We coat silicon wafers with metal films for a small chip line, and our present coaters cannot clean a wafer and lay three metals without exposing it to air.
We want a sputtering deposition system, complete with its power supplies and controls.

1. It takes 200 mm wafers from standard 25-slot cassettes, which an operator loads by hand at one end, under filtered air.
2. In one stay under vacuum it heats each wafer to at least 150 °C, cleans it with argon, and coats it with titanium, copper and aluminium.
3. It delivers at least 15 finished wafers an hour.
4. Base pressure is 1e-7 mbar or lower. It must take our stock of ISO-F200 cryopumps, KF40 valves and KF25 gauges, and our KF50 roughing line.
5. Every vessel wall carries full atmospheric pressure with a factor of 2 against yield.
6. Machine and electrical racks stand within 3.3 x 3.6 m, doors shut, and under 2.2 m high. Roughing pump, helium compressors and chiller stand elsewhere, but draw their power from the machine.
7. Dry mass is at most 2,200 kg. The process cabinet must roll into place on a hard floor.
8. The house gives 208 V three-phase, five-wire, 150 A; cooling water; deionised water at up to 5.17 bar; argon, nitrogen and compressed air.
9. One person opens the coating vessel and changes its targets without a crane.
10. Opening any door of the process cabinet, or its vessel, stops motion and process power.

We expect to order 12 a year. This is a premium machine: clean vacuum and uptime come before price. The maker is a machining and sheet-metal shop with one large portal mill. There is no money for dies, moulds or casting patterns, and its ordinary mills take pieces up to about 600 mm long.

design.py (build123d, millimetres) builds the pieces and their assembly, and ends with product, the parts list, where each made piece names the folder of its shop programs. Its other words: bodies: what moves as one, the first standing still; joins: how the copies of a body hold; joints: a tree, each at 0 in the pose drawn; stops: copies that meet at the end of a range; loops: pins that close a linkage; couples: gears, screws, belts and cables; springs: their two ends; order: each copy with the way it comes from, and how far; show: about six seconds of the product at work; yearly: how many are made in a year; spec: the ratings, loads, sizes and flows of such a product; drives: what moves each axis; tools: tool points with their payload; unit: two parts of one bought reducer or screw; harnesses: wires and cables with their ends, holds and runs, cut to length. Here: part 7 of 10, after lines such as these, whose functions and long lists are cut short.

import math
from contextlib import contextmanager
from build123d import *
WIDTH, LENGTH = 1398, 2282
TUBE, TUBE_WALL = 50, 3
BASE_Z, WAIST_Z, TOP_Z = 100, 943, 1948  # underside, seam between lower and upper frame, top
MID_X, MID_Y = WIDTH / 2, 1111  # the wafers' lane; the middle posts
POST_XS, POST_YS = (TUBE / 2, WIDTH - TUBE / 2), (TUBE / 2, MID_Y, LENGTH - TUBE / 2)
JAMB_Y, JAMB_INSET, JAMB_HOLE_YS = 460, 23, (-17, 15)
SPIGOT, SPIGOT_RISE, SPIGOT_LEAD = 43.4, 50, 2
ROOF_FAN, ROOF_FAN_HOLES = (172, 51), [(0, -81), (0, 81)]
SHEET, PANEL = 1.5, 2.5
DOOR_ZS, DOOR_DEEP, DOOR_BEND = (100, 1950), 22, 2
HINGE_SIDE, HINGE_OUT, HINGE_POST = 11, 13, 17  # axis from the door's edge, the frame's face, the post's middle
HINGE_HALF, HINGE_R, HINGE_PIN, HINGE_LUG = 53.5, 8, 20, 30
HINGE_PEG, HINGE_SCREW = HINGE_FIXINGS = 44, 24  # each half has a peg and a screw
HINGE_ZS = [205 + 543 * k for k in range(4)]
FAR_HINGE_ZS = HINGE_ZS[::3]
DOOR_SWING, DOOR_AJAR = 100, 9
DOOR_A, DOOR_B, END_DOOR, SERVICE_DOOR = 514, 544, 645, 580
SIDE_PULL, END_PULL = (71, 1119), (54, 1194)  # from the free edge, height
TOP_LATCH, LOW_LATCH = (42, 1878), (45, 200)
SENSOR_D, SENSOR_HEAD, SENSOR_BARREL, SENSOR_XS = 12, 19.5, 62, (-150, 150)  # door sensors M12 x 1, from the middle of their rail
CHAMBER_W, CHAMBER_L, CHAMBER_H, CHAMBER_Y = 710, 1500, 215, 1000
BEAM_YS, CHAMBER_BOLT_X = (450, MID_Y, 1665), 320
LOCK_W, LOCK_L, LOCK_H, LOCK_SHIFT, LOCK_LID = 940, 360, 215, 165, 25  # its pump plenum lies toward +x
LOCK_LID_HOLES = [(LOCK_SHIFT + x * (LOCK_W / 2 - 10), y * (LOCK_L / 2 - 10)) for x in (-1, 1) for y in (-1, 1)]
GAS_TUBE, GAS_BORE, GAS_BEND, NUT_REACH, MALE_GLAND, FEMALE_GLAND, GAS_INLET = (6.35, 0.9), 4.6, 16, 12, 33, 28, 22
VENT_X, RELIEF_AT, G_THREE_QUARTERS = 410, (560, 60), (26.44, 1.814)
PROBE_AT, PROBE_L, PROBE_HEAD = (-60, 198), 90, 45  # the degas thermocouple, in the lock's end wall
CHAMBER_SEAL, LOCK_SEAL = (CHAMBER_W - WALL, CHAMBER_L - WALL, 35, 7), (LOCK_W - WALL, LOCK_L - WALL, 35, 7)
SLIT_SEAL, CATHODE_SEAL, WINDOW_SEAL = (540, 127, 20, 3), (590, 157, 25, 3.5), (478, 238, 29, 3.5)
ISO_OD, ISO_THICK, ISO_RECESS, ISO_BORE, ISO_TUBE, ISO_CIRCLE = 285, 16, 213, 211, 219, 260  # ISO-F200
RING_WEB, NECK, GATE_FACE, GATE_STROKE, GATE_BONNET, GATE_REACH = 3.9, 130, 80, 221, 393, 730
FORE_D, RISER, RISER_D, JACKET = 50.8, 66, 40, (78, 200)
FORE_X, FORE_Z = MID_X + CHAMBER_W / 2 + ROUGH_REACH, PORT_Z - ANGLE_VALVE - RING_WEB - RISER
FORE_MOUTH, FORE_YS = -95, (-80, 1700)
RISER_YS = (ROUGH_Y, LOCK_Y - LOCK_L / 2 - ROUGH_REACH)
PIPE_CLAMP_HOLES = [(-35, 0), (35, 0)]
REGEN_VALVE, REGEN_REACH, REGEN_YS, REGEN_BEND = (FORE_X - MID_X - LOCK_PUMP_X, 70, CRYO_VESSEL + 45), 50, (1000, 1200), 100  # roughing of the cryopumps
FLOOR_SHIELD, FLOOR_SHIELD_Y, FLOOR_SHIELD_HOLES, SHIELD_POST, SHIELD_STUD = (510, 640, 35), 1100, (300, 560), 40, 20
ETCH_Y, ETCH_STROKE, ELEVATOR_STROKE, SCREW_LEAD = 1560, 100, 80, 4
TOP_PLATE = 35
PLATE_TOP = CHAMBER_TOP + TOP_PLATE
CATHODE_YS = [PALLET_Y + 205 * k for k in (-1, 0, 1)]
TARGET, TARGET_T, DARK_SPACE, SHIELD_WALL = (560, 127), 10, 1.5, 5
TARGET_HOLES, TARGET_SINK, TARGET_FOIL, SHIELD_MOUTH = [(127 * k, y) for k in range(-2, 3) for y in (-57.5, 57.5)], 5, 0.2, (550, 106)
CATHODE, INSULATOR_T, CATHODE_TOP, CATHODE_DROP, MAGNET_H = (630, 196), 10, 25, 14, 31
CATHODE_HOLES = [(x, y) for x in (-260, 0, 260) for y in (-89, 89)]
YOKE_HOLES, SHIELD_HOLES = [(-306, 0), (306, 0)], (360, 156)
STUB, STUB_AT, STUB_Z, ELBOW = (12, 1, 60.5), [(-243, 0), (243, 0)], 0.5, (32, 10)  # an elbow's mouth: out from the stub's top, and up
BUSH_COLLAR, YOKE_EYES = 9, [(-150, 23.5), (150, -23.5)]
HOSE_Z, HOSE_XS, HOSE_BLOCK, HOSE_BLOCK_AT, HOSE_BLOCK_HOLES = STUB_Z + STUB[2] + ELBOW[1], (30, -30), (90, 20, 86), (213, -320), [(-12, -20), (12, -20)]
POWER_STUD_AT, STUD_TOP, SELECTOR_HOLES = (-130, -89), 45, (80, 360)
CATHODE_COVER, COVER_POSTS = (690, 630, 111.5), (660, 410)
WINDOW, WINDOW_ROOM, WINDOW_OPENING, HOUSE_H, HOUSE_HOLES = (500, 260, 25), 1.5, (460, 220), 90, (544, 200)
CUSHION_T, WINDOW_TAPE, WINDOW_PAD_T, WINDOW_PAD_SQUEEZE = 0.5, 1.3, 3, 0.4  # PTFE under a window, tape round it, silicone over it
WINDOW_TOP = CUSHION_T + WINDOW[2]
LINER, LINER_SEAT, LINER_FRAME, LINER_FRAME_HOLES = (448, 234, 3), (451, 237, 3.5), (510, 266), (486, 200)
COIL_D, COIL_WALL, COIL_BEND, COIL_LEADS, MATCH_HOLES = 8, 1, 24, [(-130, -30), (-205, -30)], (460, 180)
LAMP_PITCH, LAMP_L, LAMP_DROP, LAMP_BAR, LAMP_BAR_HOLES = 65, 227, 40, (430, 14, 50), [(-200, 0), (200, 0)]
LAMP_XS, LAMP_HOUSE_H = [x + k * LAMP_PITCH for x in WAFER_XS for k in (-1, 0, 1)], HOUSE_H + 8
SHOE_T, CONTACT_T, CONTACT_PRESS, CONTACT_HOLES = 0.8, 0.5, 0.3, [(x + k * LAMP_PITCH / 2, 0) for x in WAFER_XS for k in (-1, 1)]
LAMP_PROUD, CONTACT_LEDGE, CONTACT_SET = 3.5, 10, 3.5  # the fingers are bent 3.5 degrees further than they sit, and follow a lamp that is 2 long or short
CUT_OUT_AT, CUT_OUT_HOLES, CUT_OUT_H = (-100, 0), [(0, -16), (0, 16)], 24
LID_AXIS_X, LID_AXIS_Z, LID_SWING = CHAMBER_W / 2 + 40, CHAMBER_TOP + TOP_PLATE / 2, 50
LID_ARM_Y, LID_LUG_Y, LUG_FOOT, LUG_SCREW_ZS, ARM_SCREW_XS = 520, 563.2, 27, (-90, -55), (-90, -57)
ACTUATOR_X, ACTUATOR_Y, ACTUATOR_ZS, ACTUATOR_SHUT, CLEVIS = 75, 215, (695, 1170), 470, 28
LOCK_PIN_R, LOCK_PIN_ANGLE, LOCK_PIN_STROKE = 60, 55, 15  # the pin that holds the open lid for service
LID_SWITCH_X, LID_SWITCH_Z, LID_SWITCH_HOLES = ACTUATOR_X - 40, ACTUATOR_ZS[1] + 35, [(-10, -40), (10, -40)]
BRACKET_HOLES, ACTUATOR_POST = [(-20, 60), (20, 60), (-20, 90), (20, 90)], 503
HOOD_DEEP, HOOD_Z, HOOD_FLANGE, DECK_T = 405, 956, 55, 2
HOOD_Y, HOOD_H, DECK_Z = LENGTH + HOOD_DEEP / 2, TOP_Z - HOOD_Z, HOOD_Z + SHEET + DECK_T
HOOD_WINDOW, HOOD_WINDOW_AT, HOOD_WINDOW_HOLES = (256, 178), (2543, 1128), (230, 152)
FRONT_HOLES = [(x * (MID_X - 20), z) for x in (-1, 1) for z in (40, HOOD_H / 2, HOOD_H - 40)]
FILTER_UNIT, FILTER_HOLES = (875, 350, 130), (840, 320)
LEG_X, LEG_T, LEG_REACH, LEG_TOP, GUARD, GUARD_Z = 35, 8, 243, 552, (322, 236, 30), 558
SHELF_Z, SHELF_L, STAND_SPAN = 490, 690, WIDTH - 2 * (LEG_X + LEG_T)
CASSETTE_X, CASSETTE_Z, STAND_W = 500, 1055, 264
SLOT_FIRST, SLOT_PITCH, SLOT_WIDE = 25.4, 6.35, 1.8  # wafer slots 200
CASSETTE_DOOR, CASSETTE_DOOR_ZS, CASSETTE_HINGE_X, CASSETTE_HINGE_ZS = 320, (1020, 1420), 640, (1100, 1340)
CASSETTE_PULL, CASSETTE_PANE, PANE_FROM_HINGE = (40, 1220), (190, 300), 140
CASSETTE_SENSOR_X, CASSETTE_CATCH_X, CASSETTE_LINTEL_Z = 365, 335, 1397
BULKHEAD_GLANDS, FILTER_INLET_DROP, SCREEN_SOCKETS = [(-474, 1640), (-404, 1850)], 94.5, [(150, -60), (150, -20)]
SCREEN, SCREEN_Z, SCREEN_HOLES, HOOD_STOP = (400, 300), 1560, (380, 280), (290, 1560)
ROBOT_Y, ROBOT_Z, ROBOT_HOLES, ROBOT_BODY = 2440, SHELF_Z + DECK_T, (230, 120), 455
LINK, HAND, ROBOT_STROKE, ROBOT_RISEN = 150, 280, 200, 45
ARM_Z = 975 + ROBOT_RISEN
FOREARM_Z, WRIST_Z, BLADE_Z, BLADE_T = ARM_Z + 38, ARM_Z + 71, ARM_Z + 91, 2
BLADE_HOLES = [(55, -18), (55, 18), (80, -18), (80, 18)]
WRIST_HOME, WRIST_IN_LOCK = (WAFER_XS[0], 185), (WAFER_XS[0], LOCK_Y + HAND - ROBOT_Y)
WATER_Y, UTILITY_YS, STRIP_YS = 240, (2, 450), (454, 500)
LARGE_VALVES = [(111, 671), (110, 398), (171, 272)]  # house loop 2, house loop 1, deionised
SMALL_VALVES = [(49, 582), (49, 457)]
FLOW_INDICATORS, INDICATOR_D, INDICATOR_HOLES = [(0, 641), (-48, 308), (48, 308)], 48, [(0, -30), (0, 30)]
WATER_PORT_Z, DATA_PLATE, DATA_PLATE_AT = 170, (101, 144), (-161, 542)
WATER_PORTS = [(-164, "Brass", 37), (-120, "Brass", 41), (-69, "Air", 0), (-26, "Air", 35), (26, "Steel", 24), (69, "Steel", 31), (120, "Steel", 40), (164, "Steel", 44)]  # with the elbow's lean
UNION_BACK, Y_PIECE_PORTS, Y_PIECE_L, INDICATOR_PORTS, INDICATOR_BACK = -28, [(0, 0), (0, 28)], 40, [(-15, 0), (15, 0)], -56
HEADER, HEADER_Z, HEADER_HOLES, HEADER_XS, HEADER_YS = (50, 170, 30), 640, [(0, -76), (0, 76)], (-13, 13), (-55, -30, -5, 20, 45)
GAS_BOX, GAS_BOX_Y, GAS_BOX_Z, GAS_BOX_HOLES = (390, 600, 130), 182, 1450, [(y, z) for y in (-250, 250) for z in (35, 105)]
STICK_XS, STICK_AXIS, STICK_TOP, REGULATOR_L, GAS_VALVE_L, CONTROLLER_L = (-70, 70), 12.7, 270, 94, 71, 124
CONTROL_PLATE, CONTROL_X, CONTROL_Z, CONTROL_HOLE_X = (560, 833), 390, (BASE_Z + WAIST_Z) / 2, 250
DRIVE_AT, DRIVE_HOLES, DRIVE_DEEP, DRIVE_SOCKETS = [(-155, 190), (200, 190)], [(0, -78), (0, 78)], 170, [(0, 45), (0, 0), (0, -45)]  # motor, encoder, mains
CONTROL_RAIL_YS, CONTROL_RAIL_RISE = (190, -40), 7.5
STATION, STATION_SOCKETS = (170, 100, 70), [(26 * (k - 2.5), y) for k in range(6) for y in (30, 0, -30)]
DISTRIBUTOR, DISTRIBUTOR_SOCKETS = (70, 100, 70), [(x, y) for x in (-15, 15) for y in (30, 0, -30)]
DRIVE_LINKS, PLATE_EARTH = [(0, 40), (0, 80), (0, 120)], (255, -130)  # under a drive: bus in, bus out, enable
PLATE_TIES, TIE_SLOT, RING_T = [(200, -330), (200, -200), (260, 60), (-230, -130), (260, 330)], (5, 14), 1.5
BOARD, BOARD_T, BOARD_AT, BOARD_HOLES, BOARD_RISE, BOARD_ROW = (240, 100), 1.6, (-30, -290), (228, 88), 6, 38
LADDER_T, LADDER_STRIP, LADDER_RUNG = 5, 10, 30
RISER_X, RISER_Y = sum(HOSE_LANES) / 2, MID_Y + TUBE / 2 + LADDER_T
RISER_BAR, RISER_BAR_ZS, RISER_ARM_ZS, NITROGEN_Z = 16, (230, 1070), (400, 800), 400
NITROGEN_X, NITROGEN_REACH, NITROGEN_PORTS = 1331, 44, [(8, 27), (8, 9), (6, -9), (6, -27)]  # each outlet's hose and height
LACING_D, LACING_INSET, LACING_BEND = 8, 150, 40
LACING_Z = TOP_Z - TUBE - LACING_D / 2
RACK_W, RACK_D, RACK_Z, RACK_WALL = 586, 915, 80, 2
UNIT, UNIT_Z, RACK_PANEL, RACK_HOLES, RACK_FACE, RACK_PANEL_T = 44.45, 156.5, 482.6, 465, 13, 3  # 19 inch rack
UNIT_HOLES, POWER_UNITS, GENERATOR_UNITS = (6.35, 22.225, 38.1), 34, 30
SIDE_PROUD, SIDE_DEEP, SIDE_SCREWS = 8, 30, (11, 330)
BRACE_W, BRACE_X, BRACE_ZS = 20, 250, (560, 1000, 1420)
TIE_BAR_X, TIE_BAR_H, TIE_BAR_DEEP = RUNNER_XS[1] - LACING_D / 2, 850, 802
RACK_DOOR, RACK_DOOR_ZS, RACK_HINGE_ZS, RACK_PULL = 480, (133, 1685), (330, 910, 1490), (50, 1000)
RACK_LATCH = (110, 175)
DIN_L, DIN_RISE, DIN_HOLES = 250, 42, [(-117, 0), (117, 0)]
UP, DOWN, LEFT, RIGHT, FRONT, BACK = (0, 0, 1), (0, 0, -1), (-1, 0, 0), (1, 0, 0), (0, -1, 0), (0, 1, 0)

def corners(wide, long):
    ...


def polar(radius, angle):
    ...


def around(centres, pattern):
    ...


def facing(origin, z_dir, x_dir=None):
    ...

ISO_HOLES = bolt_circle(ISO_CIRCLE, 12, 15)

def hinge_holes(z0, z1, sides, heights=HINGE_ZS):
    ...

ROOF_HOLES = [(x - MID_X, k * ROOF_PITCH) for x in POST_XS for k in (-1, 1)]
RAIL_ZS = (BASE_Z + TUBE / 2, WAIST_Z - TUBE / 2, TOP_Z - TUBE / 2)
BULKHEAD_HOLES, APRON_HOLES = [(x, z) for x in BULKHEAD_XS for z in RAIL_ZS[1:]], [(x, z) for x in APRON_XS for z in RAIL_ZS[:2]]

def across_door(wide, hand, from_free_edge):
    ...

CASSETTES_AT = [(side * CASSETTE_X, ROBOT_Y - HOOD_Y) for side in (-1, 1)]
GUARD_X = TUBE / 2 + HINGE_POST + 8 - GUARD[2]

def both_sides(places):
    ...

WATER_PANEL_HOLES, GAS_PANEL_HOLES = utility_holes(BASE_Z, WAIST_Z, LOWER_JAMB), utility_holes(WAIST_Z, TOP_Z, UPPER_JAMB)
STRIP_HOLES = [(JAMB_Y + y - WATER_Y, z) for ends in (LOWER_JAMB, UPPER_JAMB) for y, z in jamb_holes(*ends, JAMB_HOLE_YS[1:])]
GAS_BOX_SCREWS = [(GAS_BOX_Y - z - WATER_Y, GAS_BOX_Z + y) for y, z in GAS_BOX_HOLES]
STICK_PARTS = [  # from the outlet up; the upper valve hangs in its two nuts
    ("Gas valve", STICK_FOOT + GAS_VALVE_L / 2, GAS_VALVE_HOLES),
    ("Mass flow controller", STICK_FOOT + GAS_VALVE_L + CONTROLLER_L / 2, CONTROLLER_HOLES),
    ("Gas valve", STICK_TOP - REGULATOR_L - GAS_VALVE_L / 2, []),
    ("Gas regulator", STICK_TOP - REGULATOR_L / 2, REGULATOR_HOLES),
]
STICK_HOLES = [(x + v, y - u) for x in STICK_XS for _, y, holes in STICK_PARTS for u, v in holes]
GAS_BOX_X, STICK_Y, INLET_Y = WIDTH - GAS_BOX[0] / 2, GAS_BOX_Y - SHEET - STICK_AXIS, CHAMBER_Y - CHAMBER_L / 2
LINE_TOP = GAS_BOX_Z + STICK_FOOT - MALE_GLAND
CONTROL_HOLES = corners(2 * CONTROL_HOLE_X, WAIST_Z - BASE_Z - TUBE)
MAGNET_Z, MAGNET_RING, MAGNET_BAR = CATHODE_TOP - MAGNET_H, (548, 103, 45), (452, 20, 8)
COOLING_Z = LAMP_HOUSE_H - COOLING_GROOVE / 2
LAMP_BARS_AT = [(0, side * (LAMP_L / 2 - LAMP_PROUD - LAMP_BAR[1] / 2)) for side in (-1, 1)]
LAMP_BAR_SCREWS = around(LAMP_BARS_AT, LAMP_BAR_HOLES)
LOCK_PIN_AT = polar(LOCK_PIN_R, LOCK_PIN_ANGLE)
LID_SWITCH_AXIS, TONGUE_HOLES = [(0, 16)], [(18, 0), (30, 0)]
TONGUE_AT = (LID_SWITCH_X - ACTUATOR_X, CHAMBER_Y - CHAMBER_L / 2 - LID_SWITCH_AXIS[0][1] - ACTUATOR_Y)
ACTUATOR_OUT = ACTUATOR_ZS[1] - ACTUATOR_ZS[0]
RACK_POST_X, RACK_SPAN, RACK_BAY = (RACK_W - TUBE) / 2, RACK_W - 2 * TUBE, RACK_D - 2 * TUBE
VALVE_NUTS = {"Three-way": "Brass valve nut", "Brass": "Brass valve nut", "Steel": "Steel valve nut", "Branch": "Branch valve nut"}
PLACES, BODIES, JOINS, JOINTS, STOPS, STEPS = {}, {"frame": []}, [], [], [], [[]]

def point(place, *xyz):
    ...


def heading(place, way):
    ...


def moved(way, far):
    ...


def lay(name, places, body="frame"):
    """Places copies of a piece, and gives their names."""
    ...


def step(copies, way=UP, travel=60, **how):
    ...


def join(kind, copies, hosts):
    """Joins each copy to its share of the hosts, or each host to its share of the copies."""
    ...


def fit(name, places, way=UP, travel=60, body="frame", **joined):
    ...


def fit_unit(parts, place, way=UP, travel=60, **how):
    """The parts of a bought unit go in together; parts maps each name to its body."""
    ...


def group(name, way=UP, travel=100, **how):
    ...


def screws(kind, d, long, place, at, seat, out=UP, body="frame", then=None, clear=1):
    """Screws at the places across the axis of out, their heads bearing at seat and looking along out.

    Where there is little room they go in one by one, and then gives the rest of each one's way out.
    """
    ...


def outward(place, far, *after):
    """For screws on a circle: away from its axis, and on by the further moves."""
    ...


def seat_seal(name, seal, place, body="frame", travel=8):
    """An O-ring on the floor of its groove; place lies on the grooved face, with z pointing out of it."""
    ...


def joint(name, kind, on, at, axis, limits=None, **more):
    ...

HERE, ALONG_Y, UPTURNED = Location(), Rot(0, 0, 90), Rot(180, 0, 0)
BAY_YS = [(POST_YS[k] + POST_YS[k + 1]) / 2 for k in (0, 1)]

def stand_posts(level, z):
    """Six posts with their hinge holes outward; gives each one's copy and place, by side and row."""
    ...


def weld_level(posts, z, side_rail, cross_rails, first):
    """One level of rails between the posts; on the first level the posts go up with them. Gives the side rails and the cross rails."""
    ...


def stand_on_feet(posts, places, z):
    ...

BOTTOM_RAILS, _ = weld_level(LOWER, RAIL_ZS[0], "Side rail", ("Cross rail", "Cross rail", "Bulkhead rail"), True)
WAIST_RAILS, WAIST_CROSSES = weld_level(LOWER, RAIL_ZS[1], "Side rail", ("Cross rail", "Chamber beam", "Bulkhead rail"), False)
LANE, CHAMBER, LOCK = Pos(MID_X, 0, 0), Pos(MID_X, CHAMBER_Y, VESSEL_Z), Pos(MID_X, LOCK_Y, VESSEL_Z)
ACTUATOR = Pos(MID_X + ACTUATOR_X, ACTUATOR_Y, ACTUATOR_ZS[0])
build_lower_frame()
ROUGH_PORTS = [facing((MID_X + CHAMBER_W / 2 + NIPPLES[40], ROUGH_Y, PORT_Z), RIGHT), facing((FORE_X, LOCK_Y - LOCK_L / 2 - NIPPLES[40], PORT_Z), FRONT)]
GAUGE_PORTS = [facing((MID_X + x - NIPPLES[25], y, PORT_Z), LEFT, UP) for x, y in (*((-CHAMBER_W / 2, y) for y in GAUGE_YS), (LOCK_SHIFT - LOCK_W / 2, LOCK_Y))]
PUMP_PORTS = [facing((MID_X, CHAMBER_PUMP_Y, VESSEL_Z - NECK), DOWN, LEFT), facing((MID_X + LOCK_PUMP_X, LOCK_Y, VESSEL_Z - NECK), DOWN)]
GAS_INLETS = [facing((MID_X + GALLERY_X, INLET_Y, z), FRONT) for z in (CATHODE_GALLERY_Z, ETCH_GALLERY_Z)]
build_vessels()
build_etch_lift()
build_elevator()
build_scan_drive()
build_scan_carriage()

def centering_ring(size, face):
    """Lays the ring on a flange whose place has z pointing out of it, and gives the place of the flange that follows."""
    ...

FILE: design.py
def pump_stack(name, port):
    """Gate valve and cryopump under a vessel's neck; gives the pump's place."""
    valve = centering_ring("ISO200", port)
    fit_unit({"Gate valve body": "frame", "Gate valve gate": name}, valve, DOWN, 20)
    screws("Cap", 10, 30, port, ISO_HOLES, -ISO_THICK, DOWN, then=outward(port, 30, (0, 0, -27)))
    pump = centering_ring("ISO200", valve * Pos(0, 0, GATE_FACE))
    fit("Cryopump vessel", pump, DOWN, 20)
    screws("Cap", 10, 30, pump, ISO_HOLES, ISO_THICK, then=outward(pump, 30))
    joint(name, "slide", "frame", point(valve, 0, 0, GATE_FACE / 2), heading(valve, BACK), (0, GATE_STROKE))
    return pump


def kf_clamp(size, face, flanges):
    for half, way in (("Clamp half", BACK), ("Clamp bolt half", FRONT)):
        fit(f"{half} KF{size}", face * Pos(0, 0, RING_WEB / 2), heading(face, way), 55, clamp=flanges)

def build_foreline():
    clamps = [Pos(FORE_X, y, FORE_Z) for y in BEAM_YS[:2]]
    mouths = [Pos(FORE_X, y, FORE_Z + RISER) for y in RISER_YS]
    drops = [facing((FORE_X, y, FORE_Z - RISER), DOWN) for y in REGEN_YS]
    with group("foreline", UP, 400):
        tube = fit("Foreline", Pos(FORE_X, FORE_YS[0], FORE_Z))
        risers = fit("Foreline riser", [mouth * UPTURNED for mouth in mouths], weld=tube)
        branches = fit("Foreline branch", [drop * UPTURNED for drop in drops], DOWN, weld=tube)
        fit("Foreline flange", facing((FORE_X, FORE_MOUTH, FORE_Z), BACK), FRONT, weld=tube)
        fit("Foreline plug", facing((FORE_X, FORE_YS[1], FORE_Z), BACK), BACK, weld=tube)
        for mouth in mouths:
            centering_ring("KF40", mouth)
        lowered = {copy: moved(DOWN, 8) for each in STEPS[-1] for copy in each["put"]}  # it lies on the beams until its clamps go under it
    valves = []
    for k, (port, mouth, turn) in enumerate(zip(ROUGH_PORTS, mouths, (180, 90)), 1):
        centering_ring("KF40", port)
        valves += fit("Roughing valve body", mouth * Pos(0, 0, RING_WEB) * Rot(0, 0, turn), heading(port, UP), 20)
        STEPS[-1][-1]["aside"] = lowered
        kf_clamp(40, port * ALONG_Y, [valves[-1], f"Roughing nipple-{k}"])
    step(lay("Pipe clamp base", clamps), path=[(0, -50, 0), (0, 0, -150)])
    fit("Pipe clamp top", [clamp * UPTURNED for clamp in clamps], clamp=tube)
    screws("Cap", 6, 90, HERE, around([(FORE_X, y) for y in BEAM_YS[:2]], PIPE_CLAMP_HOLES), FORE_Z + PIPE_CLAMP_TOP)
    for mouth, valve, riser, turn in zip(mouths, valves, risers, (0, -90)):
        kf_clamp(40, mouth * Rot(0, 0, turn), [valve, riser])
    for k, ((name, pump), drop, branch) in enumerate(zip(CRYOPUMPS.items(), drops, branches), 1):
        valve = pump * Pos(*REGEN_VALVE)
        port, start = valve * facing((0, REGEN_REACH, 0), BACK), valve * Pos(0, REGEN_REACH + RING_WEB) * Rot(0, 180, 0)
        centering_ring("KF25", port)
        centering_ring("KF25", drop)
        hose = lay(f"{name} pump hose", start)
        step(hose, path=[moved(heading(start, (0, 1, -1)), 30)])
        kf_clamp(25, port * ALONG_Y, hose + [f"Cryopump vessel-{k}"])
        kf_clamp(25, drop * ALONG_Y, hose + [branch])
    for way in (LEFT, RIGHT):
        fit("Foreline jacket", Pos(FORE_X, FORE_YS[0] + 5, FORE_Z) * Rot(0, 90 * way[0], 0), way, glue=tube)
    for k, (port, gauge) in enumerate(zip(GAUGE_PORTS, ("Wide range gauge", "Capacitance gauge", "Wide range gauge")), 1):
        kf_clamp(25, port, fit(gauge, centering_ring("KF25", port), LEFT, 20) + [f"Gauge nipple-{k}"])


PIPE_CLAMP_TOP = 35
CRYOPUMPS = {name: pump_stack(f"{name.lower()} pump gate", port) for name, port in zip(("Chamber", "Lock"), PUMP_PORTS)}
build_foreline()


# ---- Top plate and lock lid
def build_cathode(y, metal, elbows, body):
    place = Pos(MID_X, y, PLATE_TOP)
    seat_seal("Cathode seal", CATHODE_SEAL, place, body)
    fit("Cathode insulator", place, body=body)
    with group(f"{metal.lower()} cathode"):
        with group(f"brazed {metal.lower()} cathode"):
            cathode = fit("Cathode body", place, body=body)
            cover = fit("Channel cover", place * Pos(0, 0, STUB_Z), body=body, braze=cathode)
            stubs = fit("Water stub", [place * Pos(u, v, STUB_Z) for u, v in STUB_AT], body=body, braze=cover)
        fit("Magnet ring", place * Pos(0, 0, MAGNET_Z), UP, 80, body)
        fit("Magnet bar", place * Pos(0, 0, MAGNET_Z), UP, 80, body)
        fit("Magnet yoke", place * Pos(0, 0, CATHODE_TOP), body=body)
        screws("Cap", 5, 20, place, YOKE_HOLES, CATHODE_TOP + 10, UP, body)
        fit("Power stud", place * Pos(*POWER_STUD_AT, CATHODE_TOP), body=body)
        fit("Hose elbow", elbows, body=body, crimp=stubs)
        seat_seal("Cathode seal", CATHODE_SEAL, place * Pos(0, 0, INSULATOR_T) * UPTURNED, body)
    fit("Insulating bush", [place * Pos(u, v, CATHODE_TOP) for u, v in CATHODE_HOLES], body=body)
    screws("Flange", 6, 45, place, CATHODE_HOLES, CATHODE_TOP + BUSH_COLLAR, UP, body)
    fit("Target foil", place * Pos(0, 0, -CATHODE_DROP), DOWN, body=body)
    back, aperture = place * Pos(0, 0, -CATHODE_DROP - TARGET_FOIL), place * Pos(0, 0, -TOP_PLATE - 12 - SHIELD_POST - SHEET)
    fit(f"{metal} target", back, DOWN, body=body)
    screws("Vented cap", 4, 16, back, TARGET_HOLES, TARGET_SINK - TARGET_T, DOWN, body)
    fit("Dark space shield", place * Pos(0, 0, -TOP_PLATE), DOWN, body=body)
    fit("Shield post", [place * Pos(u, v, -TOP_PLATE - 12) * UPTURNED for u, v in corners(*SHIELD_HOLES)], DOWN, body=body)
    fit("Aperture shield", aperture, DOWN, body=body)
    screws("Vented button", 5, 10, aperture, corners(*SHIELD_HOLES), 0, DOWN, body)


def fit_window(place, body="frame"):
    glass = place * Pos(0, 0, CUSHION_T)
    seat_seal("Window seal", WINDOW_SEAL, glass, body)
    fit("Window cushion", place, body=body)
    with group(f"{body} window"):
        quartz = fit("Quartz window", glass, body=body)
        tape = lay("Window tape", glass, body)
        step(tape, in_place="wound")
        join("glue", tape, quartz)
    fit("Window pad", place * Pos(0, 0, WINDOW_TOP), body=body)


# The water passes the three cathodes in series; each elbow's heading is toward the next.
ELBOW_HEADINGS = (90, -90, -90, 90, 0, -90)
HOSE_ELBOWS = [Pos(x, y, PLATE_TOP + STUB_Z + STUB[2]) * Rot(0, 0, turn) for (x, y), turn in zip(around([(MID_X, y) for y in CATHODE_YS], STUB_AT), ELBOW_HEADINGS)]
LID_HOSES = Pos(MID_X, CATHODE_YS[1], PLATE_TOP) * Pos(*HOSE_BLOCK_AT)
SOURCE_MATCH = Pos(MID_X, ETCH_Y, PLATE_TOP + HOUSE_H)


def build_top_plate(body="top plate"):
    hinge, source = Pos(MID_X + LID_AXIS_X, CHAMBER_Y, LID_AXIS_Z), Pos(MID_X, ETCH_Y, PLATE_TOP)
    cover, bracket = Pos(MID_X, CATHODE_YS[1], PLATE_TOP), ACTUATOR * Pos(0, 0, ACTUATOR_OUT)
    join("rests", seat_seal("Chamber seal", CHAMBER_SEAL, CHAMBER * Pos(0, 0, CHAMBER_H)), ["Process chamber-1"])
    with group(body):
        fit("Top plate", CHAMBER * Pos(0, 0, CHAMBER_H), body=body)
        for k, metal in enumerate(("Aluminium", "Copper", "Titanium")):
            build_cathode(CATHODE_YS[k], metal, HOSE_ELBOWS[2 * k : 2 * k + 2], body)
        liner = source * Pos(0, 0, -TOP_PLATE)
        plate = fit("Window liner", liner, DOWN, body=body)
        join("rests", plate, fit("Liner frame", liner * Pos(0, 0, -SHEET), DOWN, body=body))
        screws("Vented button", 5, 10, liner, corners(*LINER_FRAME_HOLES), -SHEET, DOWN, body)
        arms = fit("Lid hinge arm", [hinge * Pos(0, y) for y in (-LID_ARM_Y, LID_ARM_Y)], body=body)
        screws("Cap", 12, 45, hinge, [(x, y) for x in ARM_SCREW_XS for y in (-LID_ARM_Y, LID_ARM_Y)], TOP_PLATE / 2 + 25, UP, body)
        for arm, out in zip(arms, (FRONT, BACK)):
            fit("Lid hinge pin", hinge * facing((0, out[1] * (LID_ARM_Y - 20), 0), out), moved(out, -1), 90, body, press=[arm])
    for k, out in enumerate((FRONT, BACK), 1):
        with group(f"lid hinge {k}", out, 60):
            lug = fit("Lid hinge lug", hinge * Pos(0, out[1] * LID_LUG_Y))
            fit("Lid hinge bush", hinge * facing((0, out[1] * (LID_LUG_Y - 20), 0), out), [-v for v in out], press=lug)
        screws("Cap", 12, 45, hinge, [(out[1] * LID_LUG_Y, z) for z in LUG_SCREW_ZS], CHAMBER_W / 2 - LID_AXIS_X + LUG_FOOT, RIGHT)
    fit("Cover standoff", [cover * Pos(x, y) for x, y in corners(*COVER_POSTS)], body=body)
    fit("Hose block", LID_HOSES, body=body)
    screws("Cap", 5, 20, LID_HOSES, HOSE_BLOCK_HOLES, 10, UP, body)
    with group("cathode cover", UP, 130):
        selector = cover * Pos(*POWER_STUD_AT, CATHODE_COVER[2])
        fit("Cathode cover", cover * Pos(0, 0, CATHODE_COVER[2]) * UPTURNED, body=body)
        fit("Cathode selector", selector, UP, 90, body)
        screws("Button", 5, 10, selector, corners(*SELECTOR_HOLES), -SHEET, DOWN, body)
    screws("Button", 6, 10, cover, corners(*COVER_POSTS), CATHODE_COVER[2], UP, body)
    fit_window(source, body)
    coil = fit("Source coil", source * Pos(0, 0, WINDOW_TOP + COIL_D / 2), body=body)
    housing = fit("Source housing", source, UP, 120, body)
    screws("Cap", 6, 25, source, corners(*HOUSE_HOLES), 12, UP, body)
    join("press", fit("Coil bush", [source * Pos(x, y, HOUSE_H) for x, y in COIL_LEADS], body=body, press=housing), coil)
    fit("Matching network", SOURCE_MATCH, body=body)
    screws("Button", 5, 10, source, corners(*MATCH_HOLES), HOUSE_H + 3, UP, body)
    step(lay("Lid actuator housing", ACTUATOR, "lid actuator") + lay("Lid actuator rod", bracket, "lid actuator rod"))
    with group("lid bracket"):
        tongue = bracket * Pos(*TONGUE_AT, LID_SWITCH_Z - ACTUATOR_ZS[1])
        fit("Lid bracket", bracket, body=body)
        fit("Lid switch tongue", tongue, DOWN, body=body)
        screws("Button", 4, 8, tongue, TONGUE_HOLES, -2, DOWN, body)
    screws("Cap", 12, 45, bracket, BRACKET_HOLES, PLATE_TOP + 25 - ACTUATOR_ZS[1], UP, body)
    for eye, carrier in ((ACTUATOR, "lid actuator"), (bracket, "lid actuator rod")):
        pin = eye * facing((0, -CLEVIS / 2, 0), FRONT)
        clevis = fit("Clevis pin", pin, FRONT, 40, carrier)
        fit("E clip", pin * Pos(0, 0, -29.25), LEFT, 20, carrier, snap=clevis)
    lock, switch = hinge * facing((LOCK_PIN_AT[0], -LID_LUG_Y - 20, LOCK_PIN_AT[1]), FRONT), facing((MID_X + LID_SWITCH_X, INLET_Y, LID_SWITCH_Z), FRONT)
    plunger = fit_unit({"Lid lock body": "frame", "Lid lock pin": "lid lock"}, lock, FRONT)
    step(lay("Lid switch", switch), path=[moved(DOWN, 22), moved(FRONT, 90)])
    screws("Cap", 4, 40, switch, LID_SWITCH_HOLES, 30)
    joint(body, "hinge", "frame", hinge.position, BACK, (0, LID_SWING))
    joint("lid lock", "slide", "frame", lock.position, BACK, (0, LOCK_PIN_STROKE), after={body: LID_SWING}, holds_by=plunger)
    joint("lid actuator", "hinge", "frame", ACTUATOR.position, BACK)
    joint("lid actuator rod", "slide", "lid actuator", bracket.position, UP, (0, 280))


def build_lock_lid():
    lid, top = LOCK * Pos(0, 0, LOCK_H), LOCK * Pos(0, 0, LOCK_H + LOCK_LID)
    roof = top * Pos(0, 0, HOUSE_H - 8)
    fit("Degas thermocouple", LOCK * facing((LOCK_SHIFT - LOCK_W / 2, *PROBE_AT), LEFT), LEFT, PROBE_L + 5)
    seat_seal("Lock seal", LOCK_SEAL, lid * Pos(LOCK_SHIFT, 0))
    fit("Lock lid", lid)
    screws("Cap", 6, 45, lid, LOCK_LID_HOLES, LOCK_LID)
    fit("Relief valve", top * Pos(*RELIEF_AT))
    fit_window(top)
    with group("degas heater"):
        bars = [roof * Rot(0, 0, turn) * Pos(*LAMP_BARS_AT[1]) for turn in (0, 180)]
        fit("Lamp bar", bars[0])
        fit("Degas lamp", [roof * Pos(x, 0, -LAMP_DROP) for x in LAMP_XS], FRONT, 20)
        fit("Lamp bar", bars[1], FRONT, 20)
        for bar in bars:
            ledge = bar * Pos(0, 0, -CONTACT_LEDGE)
            fit("Lamp contact", ledge, heading(bar, BACK), 20)
            screws("Button", 4, 8, ledge, CONTACT_HOLES, CONTACT_T)
        house = fit("Lamp house", top, UP, 100)
        screws("Cap", 4, 25, top, LAMP_BAR_SCREWS, LAMP_HOUSE_H)
        fit("Lamp terminal", [top * Pos(x, y, LAMP_HOUSE_H) for x, y in LAMP_BARS_AT])
        fit("Lamp cooling tube", top * Pos(0, 0, COOLING_Z), glue=house)  # heat-conducting epoxy
        cut_out = top * Pos(*CUT_OUT_AT, LAMP_HOUSE_H)
        fit("Lamp cut-out", cut_out)
        screws("Button", 4, 8, cut_out, CUT_OUT_HOLES, 1)
    screws("Cap", 6, 25, top, corners(*HOUSE_HOLES), 12)


build_top_plate()
build_lock_lid()


# ---- Upper frame, bulkhead and control plate
def fit_door_sensors():
    """One over each door, in the order in which their loom passes them: along the near side, across the end, and back along the far side."""
    ys = [y + offset for y in BAY_YS for offset in SENSOR_XS]
    rows = {LEFT: [(0, y) for y in ys[::-1]], FRONT: [(MID_X + x, 0) for x in SENSOR_XS], RIGHT: [(WIDTH, y) for y in ys[1:]]}
    for out, row in rows.items():
        fit("Door sensor", [facing((x, y, RAIL_ZS[2]), out) for x, y in row], out, SENSOR_BARREL + 5)


def build_upper_frame():
    with group("upper frame", UP, 620):
        posts = stand_posts("Upper", WAIST_Z)
        rails, crosses = weld_level(posts, RAIL_ZS[2], "Roof rail", ("Door head rail", "Cross rail", "Bulkhead rail"), True)
        fit("Lacing bar", Pos(0, 0, LACING_Z), DOWN, weld=crosses[0] + crosses[1] + rails[0, 1] + rails[1, 1])
        fit("Upper jamb", Pos(POST_XS[1], JAMB_Y, WAIST_Z), RIGHT, weld=rails[1, 0])
    for _, place in posts.values():
        screws("Cap", 8, 20, place, [(0, SPIGOT_RISE / 2)], TUBE / 2, RIGHT)
    wall, apron = facing((MID_X, LENGTH - TUBE, 0), FRONT), facing((MID_X, LENGTH, 0), BACK, LEFT)
    fit("Bulkhead", wall, UP, TOP_Z - RAIL_ZS[1] + TUBE)
    screws("Button", 5, 10, wall, BULKHEAD_HOLES, SHEET, then=lambda x, z: [(0, 0, -300)])
    for name, at in zip(("Bulkhead gland", "Filter gland"), BULKHEAD_GLANDS):
        fit(name, wall * Pos(*at, SHEET), FRONT, 20, snap=["Bulkhead-1"])
    step(lay("Apron", apron), path=[(0, 5, 0), (0, 0, LEG_TOP)])
    screws("Button", 5, 10, apron, APRON_HOLES, SHEET)
    plate = facing((CONTROL_X, BEAM_YS[0] - TUBE / 2, CONTROL_Z), FRONT)
    fit("Control plate", plate, FRONT, 100)
    screws("Button", 5, 10, plate, CONTROL_HOLES, PANEL, then=lambda x, y: [(0, 0, -y / 4)])
    fit("Servo drive", [plate * Pos(x, y, PANEL) for x, y in DRIVE_AT], FRONT)
    screws("Button", 4, 8, plate, around(DRIVE_AT, DRIVE_HOLES), PANEL + 4)
    rows = {"Valve island": 0}, {"Remote IO station": (STATION[0] - DIN_L) / 2, "Mains distributor": (DIN_L - DISTRIBUTOR[0]) / 2}
    for y, devices in zip(CONTROL_RAIL_YS, rows):
        din = fit("Control rail", plate * Pos(0, y, PANEL), FRONT)
        screws("Button", 4, 8, plate, around([(0, y)], DIN_HOLES), PANEL + 1)
        for device, x in devices.items():
            fit(device, plate * Pos(x, y, PANEL + CONTROL_RAIL_RISE), FRONT, snap=din)
    board = plate * Pos(*BOARD_AT, PANEL)
    fit("Board frame", board, FRONT)
    fit("Interlock board", board * Pos(0, 0, BOARD_RISE), FRONT)
    screws("Cap", 4, 12, board, corners(*BOARD_HOLES), BOARD_RISE + BOARD_T)
    screws("Button", 6, 10, plate, [PLATE_EARTH], PANEL + RING_T)
    fit_door_sensors()


build_upper_frame()


# ---- Hood and robot
def arm_angles(x, y):
    """Headings of upper arm and forearm that bring the wrist to x, y from the robot's axis."""
    toward, bend = math.degrees(math.atan2(y, x)) % 360, math.degrees(math.acos(math.hypot(x, y) / 2 / LINK))
    return toward - bend, toward + bend


def arm_move(share):
    """Joint values with the hand pointing at the lock, this share of the way from home into it."""
    (upper0, fore0), (upper, fore) = arm_angles(*WRIST_HOME), arm_angles(WRIST_HOME[0], WRIST_HOME[1] + share * (WRIST_IN_LOCK[1] - WRIST_HOME[1]))
    return {"robot shoulder": round(upper - upper0, 1), "robot elbow": round(fore - upper - fore0 + upper0, 1), "robot wrist": round(fore0 - fore, 1)}


ROBOT, HOOD = Pos(MID_X, ROBOT_Y), Pos(MID_X, HOOD_Y)
WRIST = ROBOT * Pos(*WRIST_HOME) * Rot(0, 0, -90)


def stop_button(name, face, panel):
    """face: the middle of the hole on the panel's front, with z pointing outward."""
    out, seat = heading(face, UP), face * Pos(0, 0, 1)
    unit = fit_unit({"Stop button body": "frame", "Stop button head": name}, seat, out)
    fit("Stop button nut", face * Pos(0, 0, -panel) * UPTURNED, heading(face, DOWN), 45)
    joint(name, "slide", "frame", seat.position, heading(face, DOWN), (0, 5), holds_by=unit)


def build_hood():
    fit("Stand shelf", Pos(MID_X, LENGTH + 2, SHELF_Z), UP, 80)
    upper, fore = arm_angles(*WRIST_HOME)
    elbow = ROBOT * Pos(*polar(LINK, upper), FOREARM_Z)
    base = lay("Robot base", ROBOT * Pos(0, 0, ROBOT_Z)) + lay("Robot column", ROBOT * Pos(0, 0, ARM_Z), "robot lift")
    step(base)
    screws("Cap", 6, 20, ROBOT, corners(*ROBOT_HOLES), ROBOT_Z + 12)
    seats = [HOOD * Pos(x, y) * Rot(0, 0, turn) for (x, y), turn in zip(CASSETTES_AT, (0, 180))]
    with group("hood", UP, 100):  # spot welds
        deck = fit("Hood deck", HOOD * Pos(0, 0, HOOD_Z + SHEET))
        stands = fit("Cassette stand", [seat * Pos(0, 0, DECK_Z) for seat in seats], weld=deck)
        sides = fit("Hood side left", Pos(0, HOOD_Y, HOOD_Z), LEFT, weld=deck)
        top = fit("Hood roof", HOOD * Pos(0, 0, TOP_Z - SHEET) * UPTURNED, RIGHT, weld=sides)
        sides += fit("Hood side right", Pos(WIDTH, HOOD_Y, HOOD_Z), RIGHT, weld=deck + top)
        for x, z in FRONT_HOLES:
            nut = lay("Clinch nut", HOOD * facing((x, HOOD_DEEP / 2 - SHEET, HOOD_Z + z), FRONT))
            step(nut, path=[(0, -5, 0), (-x / 10, 0, 0)])
            join("press", nut, [sides[x > 0]])
        fit("Fan filter unit", HOOD * Pos(0, 0, TOP_Z - SHEET - DECK_T), DOWN)
        screws("Button", 5, 10, HOOD, corners(*FILTER_HOLES), TOP_Z - SHEET)
    for side, x, name in ((1, POST_XS[0], "left"), (-1, POST_XS[1], "right")):
        screws("Button", 4, 8, Pos(x, 0, HOOD_Z), hinge_holes(HOOD_Z, TOP_Z, (side,)), LENGTH + SHEET, BACK, then=lambda u, z: [(side * 60, 0, 0), (0, HOOD_DEEP, 0)])
        fit(f"Stand guard {name}", Pos(x + side * (GUARD_X - TUBE / 2), LENGTH, GUARD_Z), BACK)
        screws("Button", 4, 8, Pos(x, 0, GUARD_Z), hinge_holes(GUARD_Z, WAIST_Z, (side,)), LENGTH + SHEET, BACK, then=lambda u, z: [(side * 60, 0, 0)])
    window = facing((0, *HOOD_WINDOW_AT), LEFT)
    fit("Hood window", window, LEFT)
    screws("Button", 3, 8, window, corners(*HOOD_WINDOW_HOLES), 3)
    arm = lay("Robot upper arm", ROBOT * Pos(0, 0, ARM_Z) * Rot(0, 0, upper), "robot shoulder") + lay("Robot forearm", elbow * Rot(0, 0, fore), "robot elbow")
    step(arm + lay("Robot wrist", WRIST * Pos(0, 0, WRIST_Z), "robot wrist"))
    with group("blade"):
        blade = fit("Robot blade", WRIST * Pos(0, 0, BLADE_Z), body="robot wrist")
        fit("Blade foil", WRIST * Pos(0, 0, BLADE_Z), DOWN, 10, "robot wrist", glue=blade)
    screws("Button", 3, 8, WRIST, BLADE_HOLES, BLADE_Z + BLADE_T, UP, "robot wrist")
    fit("Wafer", WRIST * Pos(HAND, 0, BLADE_Z + BLADE_T), body="robot wrist", rests=blade)
    joint("robot lift", "slide", "frame", point(ROBOT, 0, 0, ARM_Z), UP, (-ROBOT_RISEN, ROBOT_STROKE - ROBOT_RISEN))
    joint("robot shoulder", "hinge", "robot lift", point(ROBOT, 0, 0, ARM_Z), UP, (-200, 130))
    joint("robot elbow", "hinge", "robot shoulder", elbow.position, UP, (-80, 200))
    joint("robot wrist", "hinge", "robot elbow", point(WRIST, 0, 0, WRIST_Z), UP, (-230, 80))
    cassettes = fit("Cassette", [seat * Pos(0, 0, CASSETTE_Z) for seat in seats], rests=stands)
    fit("Wafer", seats[0] * Pos(0, 0, CASSETTE_Z + SLOT_FIRST + 24 * SLOT_PITCH - SLOT_WIDE / 2), RIGHT, 200, rests=cassettes[:1])
    front = facing((MID_X, LENGTH + HOOD_DEEP, HOOD_Z), BACK, LEFT)
    with group("hood front", BACK):
        fit("Hood front", front)
        screen = front * Pos(0, SCREEN_Z - HOOD_Z, PANEL)
        fit("Touch screen", screen, BACK)
        screws("Button", 4, 8, screen, corners(*SCREEN_HOLES), -PANEL, DOWN)
        stop_button("hood stop button", front * Pos(HOOD_STOP[0], HOOD_STOP[1] - HOOD_Z, PANEL), PANEL)
        for name, x in (("Door sensor", CASSETTE_SENSOR_X), ("Door catch", CASSETTE_CATCH_X)):
            fit(name, [front * Pos(u, v, PANEL) for u, v in both_sides([(x, CASSETTE_LINTEL_Z - HOOD_Z)])], BACK, SENSOR_BARREL + 5)
    screws("Button", 4, 8, front, FRONT_HOLES, PANEL)


build_hood()

# ---- Water panel and gas box
UTILITY, STICKS = facing((WIDTH + PANEL, WATER_Y, 0), RIGHT), facing((GAS_BOX_X, GAS_BOX_Y, GAS_BOX_Z), FRONT)
WATER_VALVES = [  # name, kind, place, heading of the handle when off, range
    ("house 2 return", "Three-way", (-LARGE_VALVES[0][0], LARGE_VALVES[0][1]), 0, (-90, 90)),
    ("house 2 supply", "Three-way", LARGE_VALVES[0], 180, (-90, 90)),
    ("house 1 return", "Brass", (-LARGE_VALVES[1][0], LARGE_VALVES[1][1]), 0, (0, 90)),
    ("house 1 supply", "Brass", LARGE_VALVES[1], 180, (-90, 0)),
    ("deionised return", "Steel", (-LARGE_VALVES[2][0], LARGE_VALVES[2][1]), 0, (0, 90)),
    ("deionised supply", "Steel", LARGE_VALVES[2], 180, (-90, 0)),
    *((name, "Branch", at, 0, (0, 90)) for name, at in zip(("source water", "etch bias water", "deposition bias water", "degas water"), both_sides(SMALL_VALVES))),
]


def build_utilities():
    fit("Jamb strip", UTILITY, RIGHT)
    screws("Button", 4, 8, UTILITY, STRIP_HOLES, 0)
    header = facing((WIDTH - TUBE, JAMB_Y, HEADER_Z), LEFT)
    fit("Water header", header, LEFT)
    screws("Cap", 4, 40, header, HEADER_HOLES, HEADER[2])
    fit("Nitrogen manifold", facing((NITROGEN_X, RISER_Y - LADDER_T, NITROGEN_Z), FRONT), FRONT)
    fit("Manifold nut", facing((NITROGEN_X, RISER_Y, NITROGEN_Z), BACK), BACK)
    with group("water panel", RIGHT):
        panel = fit("Water panel", UTILITY)
        fit("Data plate", UTILITY * Pos(*DATA_PLATE_AT), RIGHT, glue=panel)
        for name, kind, at, turn, limits in WATER_VALVES:
            place = UTILITY * Pos(*at)
            valve = fit(f"{kind} water valve", place, LEFT)
            fit(VALVE_NUTS[kind], place, RIGHT)
            handle = fit(f"{kind} valve handle", place * Rot(0, 0, turn), RIGHT, body=f"{name} valve")
            joint(f"{name} valve", "hinge", "frame", place.position, RIGHT, limits, holds_by=valve + handle)
        fit("Flow indicator", [UTILITY * Pos(*at) for at in FLOW_INDICATORS], LEFT)
        screws("Button", 4, 8, UTILITY, around(FLOW_INDICATORS, INDICATOR_HOLES), 0)
        for x, kind, lean in WATER_PORTS:
            place = UTILITY * Pos(x, WATER_PORT_Z)
            union = fit(f"{kind} union", place, RIGHT)
            fit(f"{kind} union nut", place * Pos(0, 0, -PANEL) * UPTURNED, LEFT)
            if kind == "Brass":
                fit("Y piece", place * Pos(0, 0, UNION_BACK) * Rot(0, 180, 0), LEFT)
            elbow = fit(f"{kind} shut-off valve" if lean else "Air inlet elbow", place * Rot(0, 0, -lean), RIGHT, crimp=union)
            if lean:
                fit("Shut-off handle", place * Rot(0, 0, -lean), RIGHT, press=elbow)
    screws("Button", 4, 8, UTILITY, WATER_PANEL_HOLES, 0)
    with group("gas panel", RIGHT, GAS_BOX[0] + 20):
        fit("Gas box", STICKS)
        fit("Gas panel", UTILITY, RIGHT)
        screws("Button", 4, 6, UTILITY, GAS_BOX_SCREWS, -PANEL - SHEET, DOWN)
    screws("Button", 4, 8, UTILITY, GAS_PANEL_HOLES, 0)


def build_gas_sticks():
    for name, x, inlet in zip(("Etch", "Cathode"), STICK_XS[::-1], GAS_INLETS[::-1]):
        top = Pos(GAS_BOX_X + x, STICK_Y, LINE_TOP)
        with group(f"{name.lower()} gas line", path=[(0, -20, 0), (0, 0, 20), (0, -280, 0)]):  # orbital welds
            tube = fit(f"{name} gas line", top)
            fit("Male gland", top * Pos(0, 0, MALE_GLAND) * UPTURNED, weld=tube)
            fit("Female gland", inlet * Pos(0, 0, GAS_INLET), BACK, weld=tube)
        with group(f"{name.lower()} gas stick", path=[(0, 0, NUT_REACH + 1), (0, -200, 0)]):
            for piece, y, _ in STICK_PARTS:
                fit(piece, STICKS * Pos(x, y, SHEET) * Rot(0, 0, -90), UP, 20)
    screws("Button", 4, 6, STICKS, STICK_HOLES, 0, DOWN)
    fit("Argon riser", [Pos(GAS_BOX_X + x, STICK_Y, GAS_BOX_Z + STICK_TOP) for x in STICK_XS], UP, 60)


build_utilities()
build_gas_sticks()

# ---- Doors and roof
def hang_door(name, piece, axis, turn, wide, hand, pull, latch=None, zs=DOOR_ZS, hinges=HINGE_ZS, ajar=0, pane=False):
    """axis: the hinge axis on the floor; turn: 0 for a door that looks to -y."""
    fixed = Pos(*axis) * Rot(0, 0, turn)
    swung, face = fixed * Rot(0, 0, -hand * ajar), -DOOR_DEEP / 2
    out, inward, after = heading(swung, FRONT), heading(swung, BACK), {}
    pins = fit("Hinge pin half", [fixed * Pos(0, 0, z) for z in hinges], heading(fixed, FRONT), 30)
    with group(name, path=[[0, 0, HINGE_PIN + 1], moved(out, 120)]):
        leaf = fit(piece, swung * Pos(0, 0, zs[0]), body=name)
        sockets = fit(f"Hinge socket {'left' if hand > 0 else 'right'}", [swung * Pos(0, 0, z) for z in hinges], heading(swung, (-hand, 0, 0)), 20, name)
        screws("Button", 4, 6, swung, [(0, z + HINGE_SCREW) for z in hinges], hand * (HINGE_SIDE + SHEET), (hand, 0, 0), name)
        fit("Door pull", swung * Pos(across_door(wide, hand, pull[0]), face, pull[1]), out, 30, name, snap=leaf)
        if pane:
            fit("Cassette door pane", swung * facing((hand * PANE_FROM_HINGE, face + SHEET, pull[1]), BACK), inward, 30, name, glue=leaf)
    if latch:
        seat, cam = swung * facing((across_door(wide, hand, latch[0]), face, latch[1]), BACK), f"{name} latch"
        shut = -90 if latch[1] > WAIST_Z else 90  # the cam lies behind the nearer rail, and opens toward the hinge
        sense, opened = hand * math.copysign(1, shut), 90 if ajar else 0
        housing = fit("Latch housing", seat, out, 60, name)
        fit("Latch nut", seat * Pos(0, 0, SHEET), inward, 110, name)
        tongue = lay("Latch cam", seat * Rot(0, 0, shut + sense * opened), cam)
        turned_in = {} if ajar else {"turn": {"at": point(seat, 0, 0, 0), "axis": [sense * v for v in inward], "angle": 90}}
        step(tongue, path=[moved(inward, 200 if ajar else 100)], **turned_in)
        joint(cam, "hinge", name, seat.position, [sense * v for v in inward], (-opened, 90 - opened), holds_by=housing + tongue)
        after = {} if ajar else {"after": {cam: 90}}
    joint(name, "hinge", "frame", (*axis, hinges[0]), (0, 0, -hand), (-ajar, DOOR_SWING - ajar), lifts_off=True, holds_by="hand", **after)
    STOPS.extend({"joint": name, "at": at, "between": [sockets[0], pins[0]]} for at in (-ajar, DOOR_SWING - ajar))


def hang_doors():
    near_side, far_side = -HINGE_OUT, WIDTH + HINGE_OUT
    y1, y2, y3, y4 = POST_YS[0] + HINGE_POST, MID_Y - HINGE_POST, MID_Y + HINGE_POST, POST_YS[2] - HINGE_POST
    hang_door("side door 1", "Side door A right", (near_side, y1), -90, DOOR_A, -1, SIDE_PULL, TOP_LATCH)
    hang_door("side door 2", "Side door A left", (near_side, y2), -90, DOOR_A, 1, SIDE_PULL, TOP_LATCH)
    hang_door("side door 3", "Side door B right", (near_side, y3), -90, DOOR_B, -1, SIDE_PULL, TOP_LATCH)
    hang_door("side door 4", "Side door B left", (near_side, y4), -90, DOOR_B, 1, SIDE_PULL, TOP_LATCH)
    hang_door("side door 5", "Far door left", (far_side, y3), 90, DOOR_B, 1, SIDE_PULL, TOP_LATCH, hinges=FAR_HINGE_ZS)
    hang_door("side door 6", "Far door right", (far_side, y4), 90, DOOR_B, -1, SIDE_PULL, TOP_LATCH, hinges=FAR_HINGE_ZS)
    hang_door("service door", "Service door", (far_side, y2), 90, SERVICE_DOOR, -1, END_PULL, LOW_LATCH, hinges=FAR_HINGE_ZS)
    hang_door("right end door", "End door right", (POST_XS[1] - HINGE_POST, -HINGE_OUT), 0, END_DOOR, -1, END_PULL, LOW_LATCH)
    hang_door("left end door", "End door left", (POST_XS[0] + HINGE_POST, -HINGE_OUT), 0, END_DOOR, 1, END_PULL, LOW_LATCH, ajar=DOOR_AJAR)
    for name, hand in (("left", 1), ("right", -1)):
        axis = (MID_X + hand * CASSETTE_HINGE_X, LENGTH + HOOD_DEEP + PANEL + HINGE_OUT)
        hang_door(f"{name} cassette door", f"Cassette door {name}", axis, 180, CASSETTE_DOOR, hand, CASSETTE_PULL, None, CASSETTE_DOOR_ZS, CASSETTE_HINGE_ZS, pane=True)
    fit("Foreline cap", facing((FORE_X, FORE_MOUTH, FORE_Z), BACK), FRONT, 20, press=["Foreline flange-1"])
    hang_door("rack door", "Rack door", point(POWER, RACK_POST_X - HINGE_POST, RACK_D + HINGE_OUT, 0)[:2], 0, RACK_DOOR, 1, RACK_PULL, RACK_LATCH, RACK_DOOR_ZS, RACK_HINGE_ZS)


def fit_roofs():
    near, far = (Pos(MID_X, y, TOP_Z) * Rot(0, 0, turn) for y, turn in zip(BAY_YS, (0, 180)))
    fit("Roof A", near)
    with group("fan roof"):
        fit("Roof B", far)
        fit("Roof fan", far, DOWN)
        screws("Button", 4, 8, far, ROOF_FAN_HOLES, SHEET)
    for place in (near, far):
        screws("Button", 5, 10, place, ROOF_HOLES, SHEET)


fit_roofs()


# ---- Racks
def rack_frame(kind, rack, top, lid, floors):
    """The welded frame on its feet, with its four mounting rails, its lid, and runners for the cases whose floors are given."""
    rows, levels = (TUBE / 2, RACK_D - TUBE / 2), (RACK_Z + TUBE / 2, top - TUBE / 2)
    spots = [(side * RACK_POST_X, y) for y in rows for side in (-1, 1)]
    names = [f"{kind} rack post"] * 3 + [f"{kind} rack {'hinge post' if kind == 'Power' else 'post'}"]
    posts = [lay(name, rack * Pos(x, y, RACK_Z))[0] for name, (x, y) in zip(names, spots)]
    step(posts[:1])
    for z in levels:
        fit("Rack cross rail", rack * Pos(0, rows[0], z), heading(rack, FRONT), weld=posts[:2])
    step(posts[1:2], heading(rack, RIGHT))
    for k, out in enumerate((LEFT, RIGHT)):
        side, way = out[0], heading(rack, out)
        for z, roll in zip(levels, (0, 180)):
            fit("Rack side rail", rack * Pos(side * RACK_POST_X, RACK_D / 2, z) * Rot(0, 0, 90 * side) * Rot(0, roll, 0), way, weld=posts[k::2])
        for z in BRACE_ZS if kind == "Power" else ():
            fit("Rack brace", rack * Pos(side * (BRACE_X + BRACE_W / 2), RACK_D / 2, z) * Rot(0, 0, 90 - 90 * side), way, weld=posts[k::2])
    step(posts[2:], heading(rack, BACK))
    for z in levels:
        fit("Rack cross rail", rack * Pos(0, rows[1], z), heading(rack, BACK), weld=posts[2:])

    def weld_rails(hosts, y, out):
        rails = [rack * facing((side * RACK_HOLES / 2, y, UNIT_Z), out, (-out[1], 0, 0)) for side in (-1, 1)]
        rails[out == BACK] *= Pos(0, UNIT * (POWER_UNITS if kind == "Power" else GENERATOR_UNITS)) * Rot(0, 0, 180)  # end for end
        return fit(f"{kind} mounting rail", rails, heading(rack, out), weld=hosts)

    front = weld_rails(posts[:2], RACK_FACE, FRONT)
    runners = [fit("Rack runners", floor * facing((0, 0, 0), BACK), heading(rack, BACK), RACK_D, weld=front)[0] for floor in floors]
    fit("Rack tie bar", floors[-1] * Pos(0, LACING_BEND, -TIE_BAR_DEEP), heading(floors[-1], DOWN), 150, weld=runners)
    for upright in weld_rails(posts[2:], RACK_D - RACK_FACE, BACK):
        join("weld", runners, [upright])
    fit(lid, rack * Pos(0, RACK_D / 2, top), weld=posts)
    stand_on_feet(posts, [point(rack, x, y, 0)[:2] for x, y in spots], RACK_Z)


def rack_skin(kind, rack, top):
    for out in (LEFT, RIGHT):
        side = facing((out[0] * (RACK_W / 2 + SIDE_PROUD), RACK_D / 2, (RACK_Z + top) / 2), (-out[0], 0, 0))
        holes = [(out[0] * (RACK_POST_X + SIDE_SCREWS[0]), RACK_D / 2 + y) for y in (-SIDE_SCREWS[1], SIDE_SCREWS[1])]
        fit(f"{kind} rack side", rack * side, heading(rack, out))
        for seat, way in ((RACK_Z + TUBE + SHEET, UP), (top - TUBE - SHEET, DOWN)):
            screws("Button", 4, 8, rack, holes, seat, way, then=lambda x, y: [heading(rack, (-x, 0, 0))])


def rack_slot(rack, unit, out=FRONT):
    return rack * facing((0, RACK_FACE if out == FRONT else RACK_D - RACK_FACE, UNIT_Z + unit * UNIT), out, (-out[1], 0, 0))


def rack_mount(name, slot, others=()):
    step(lay(name, slot) + list(others), heading(slot, UP), 800)
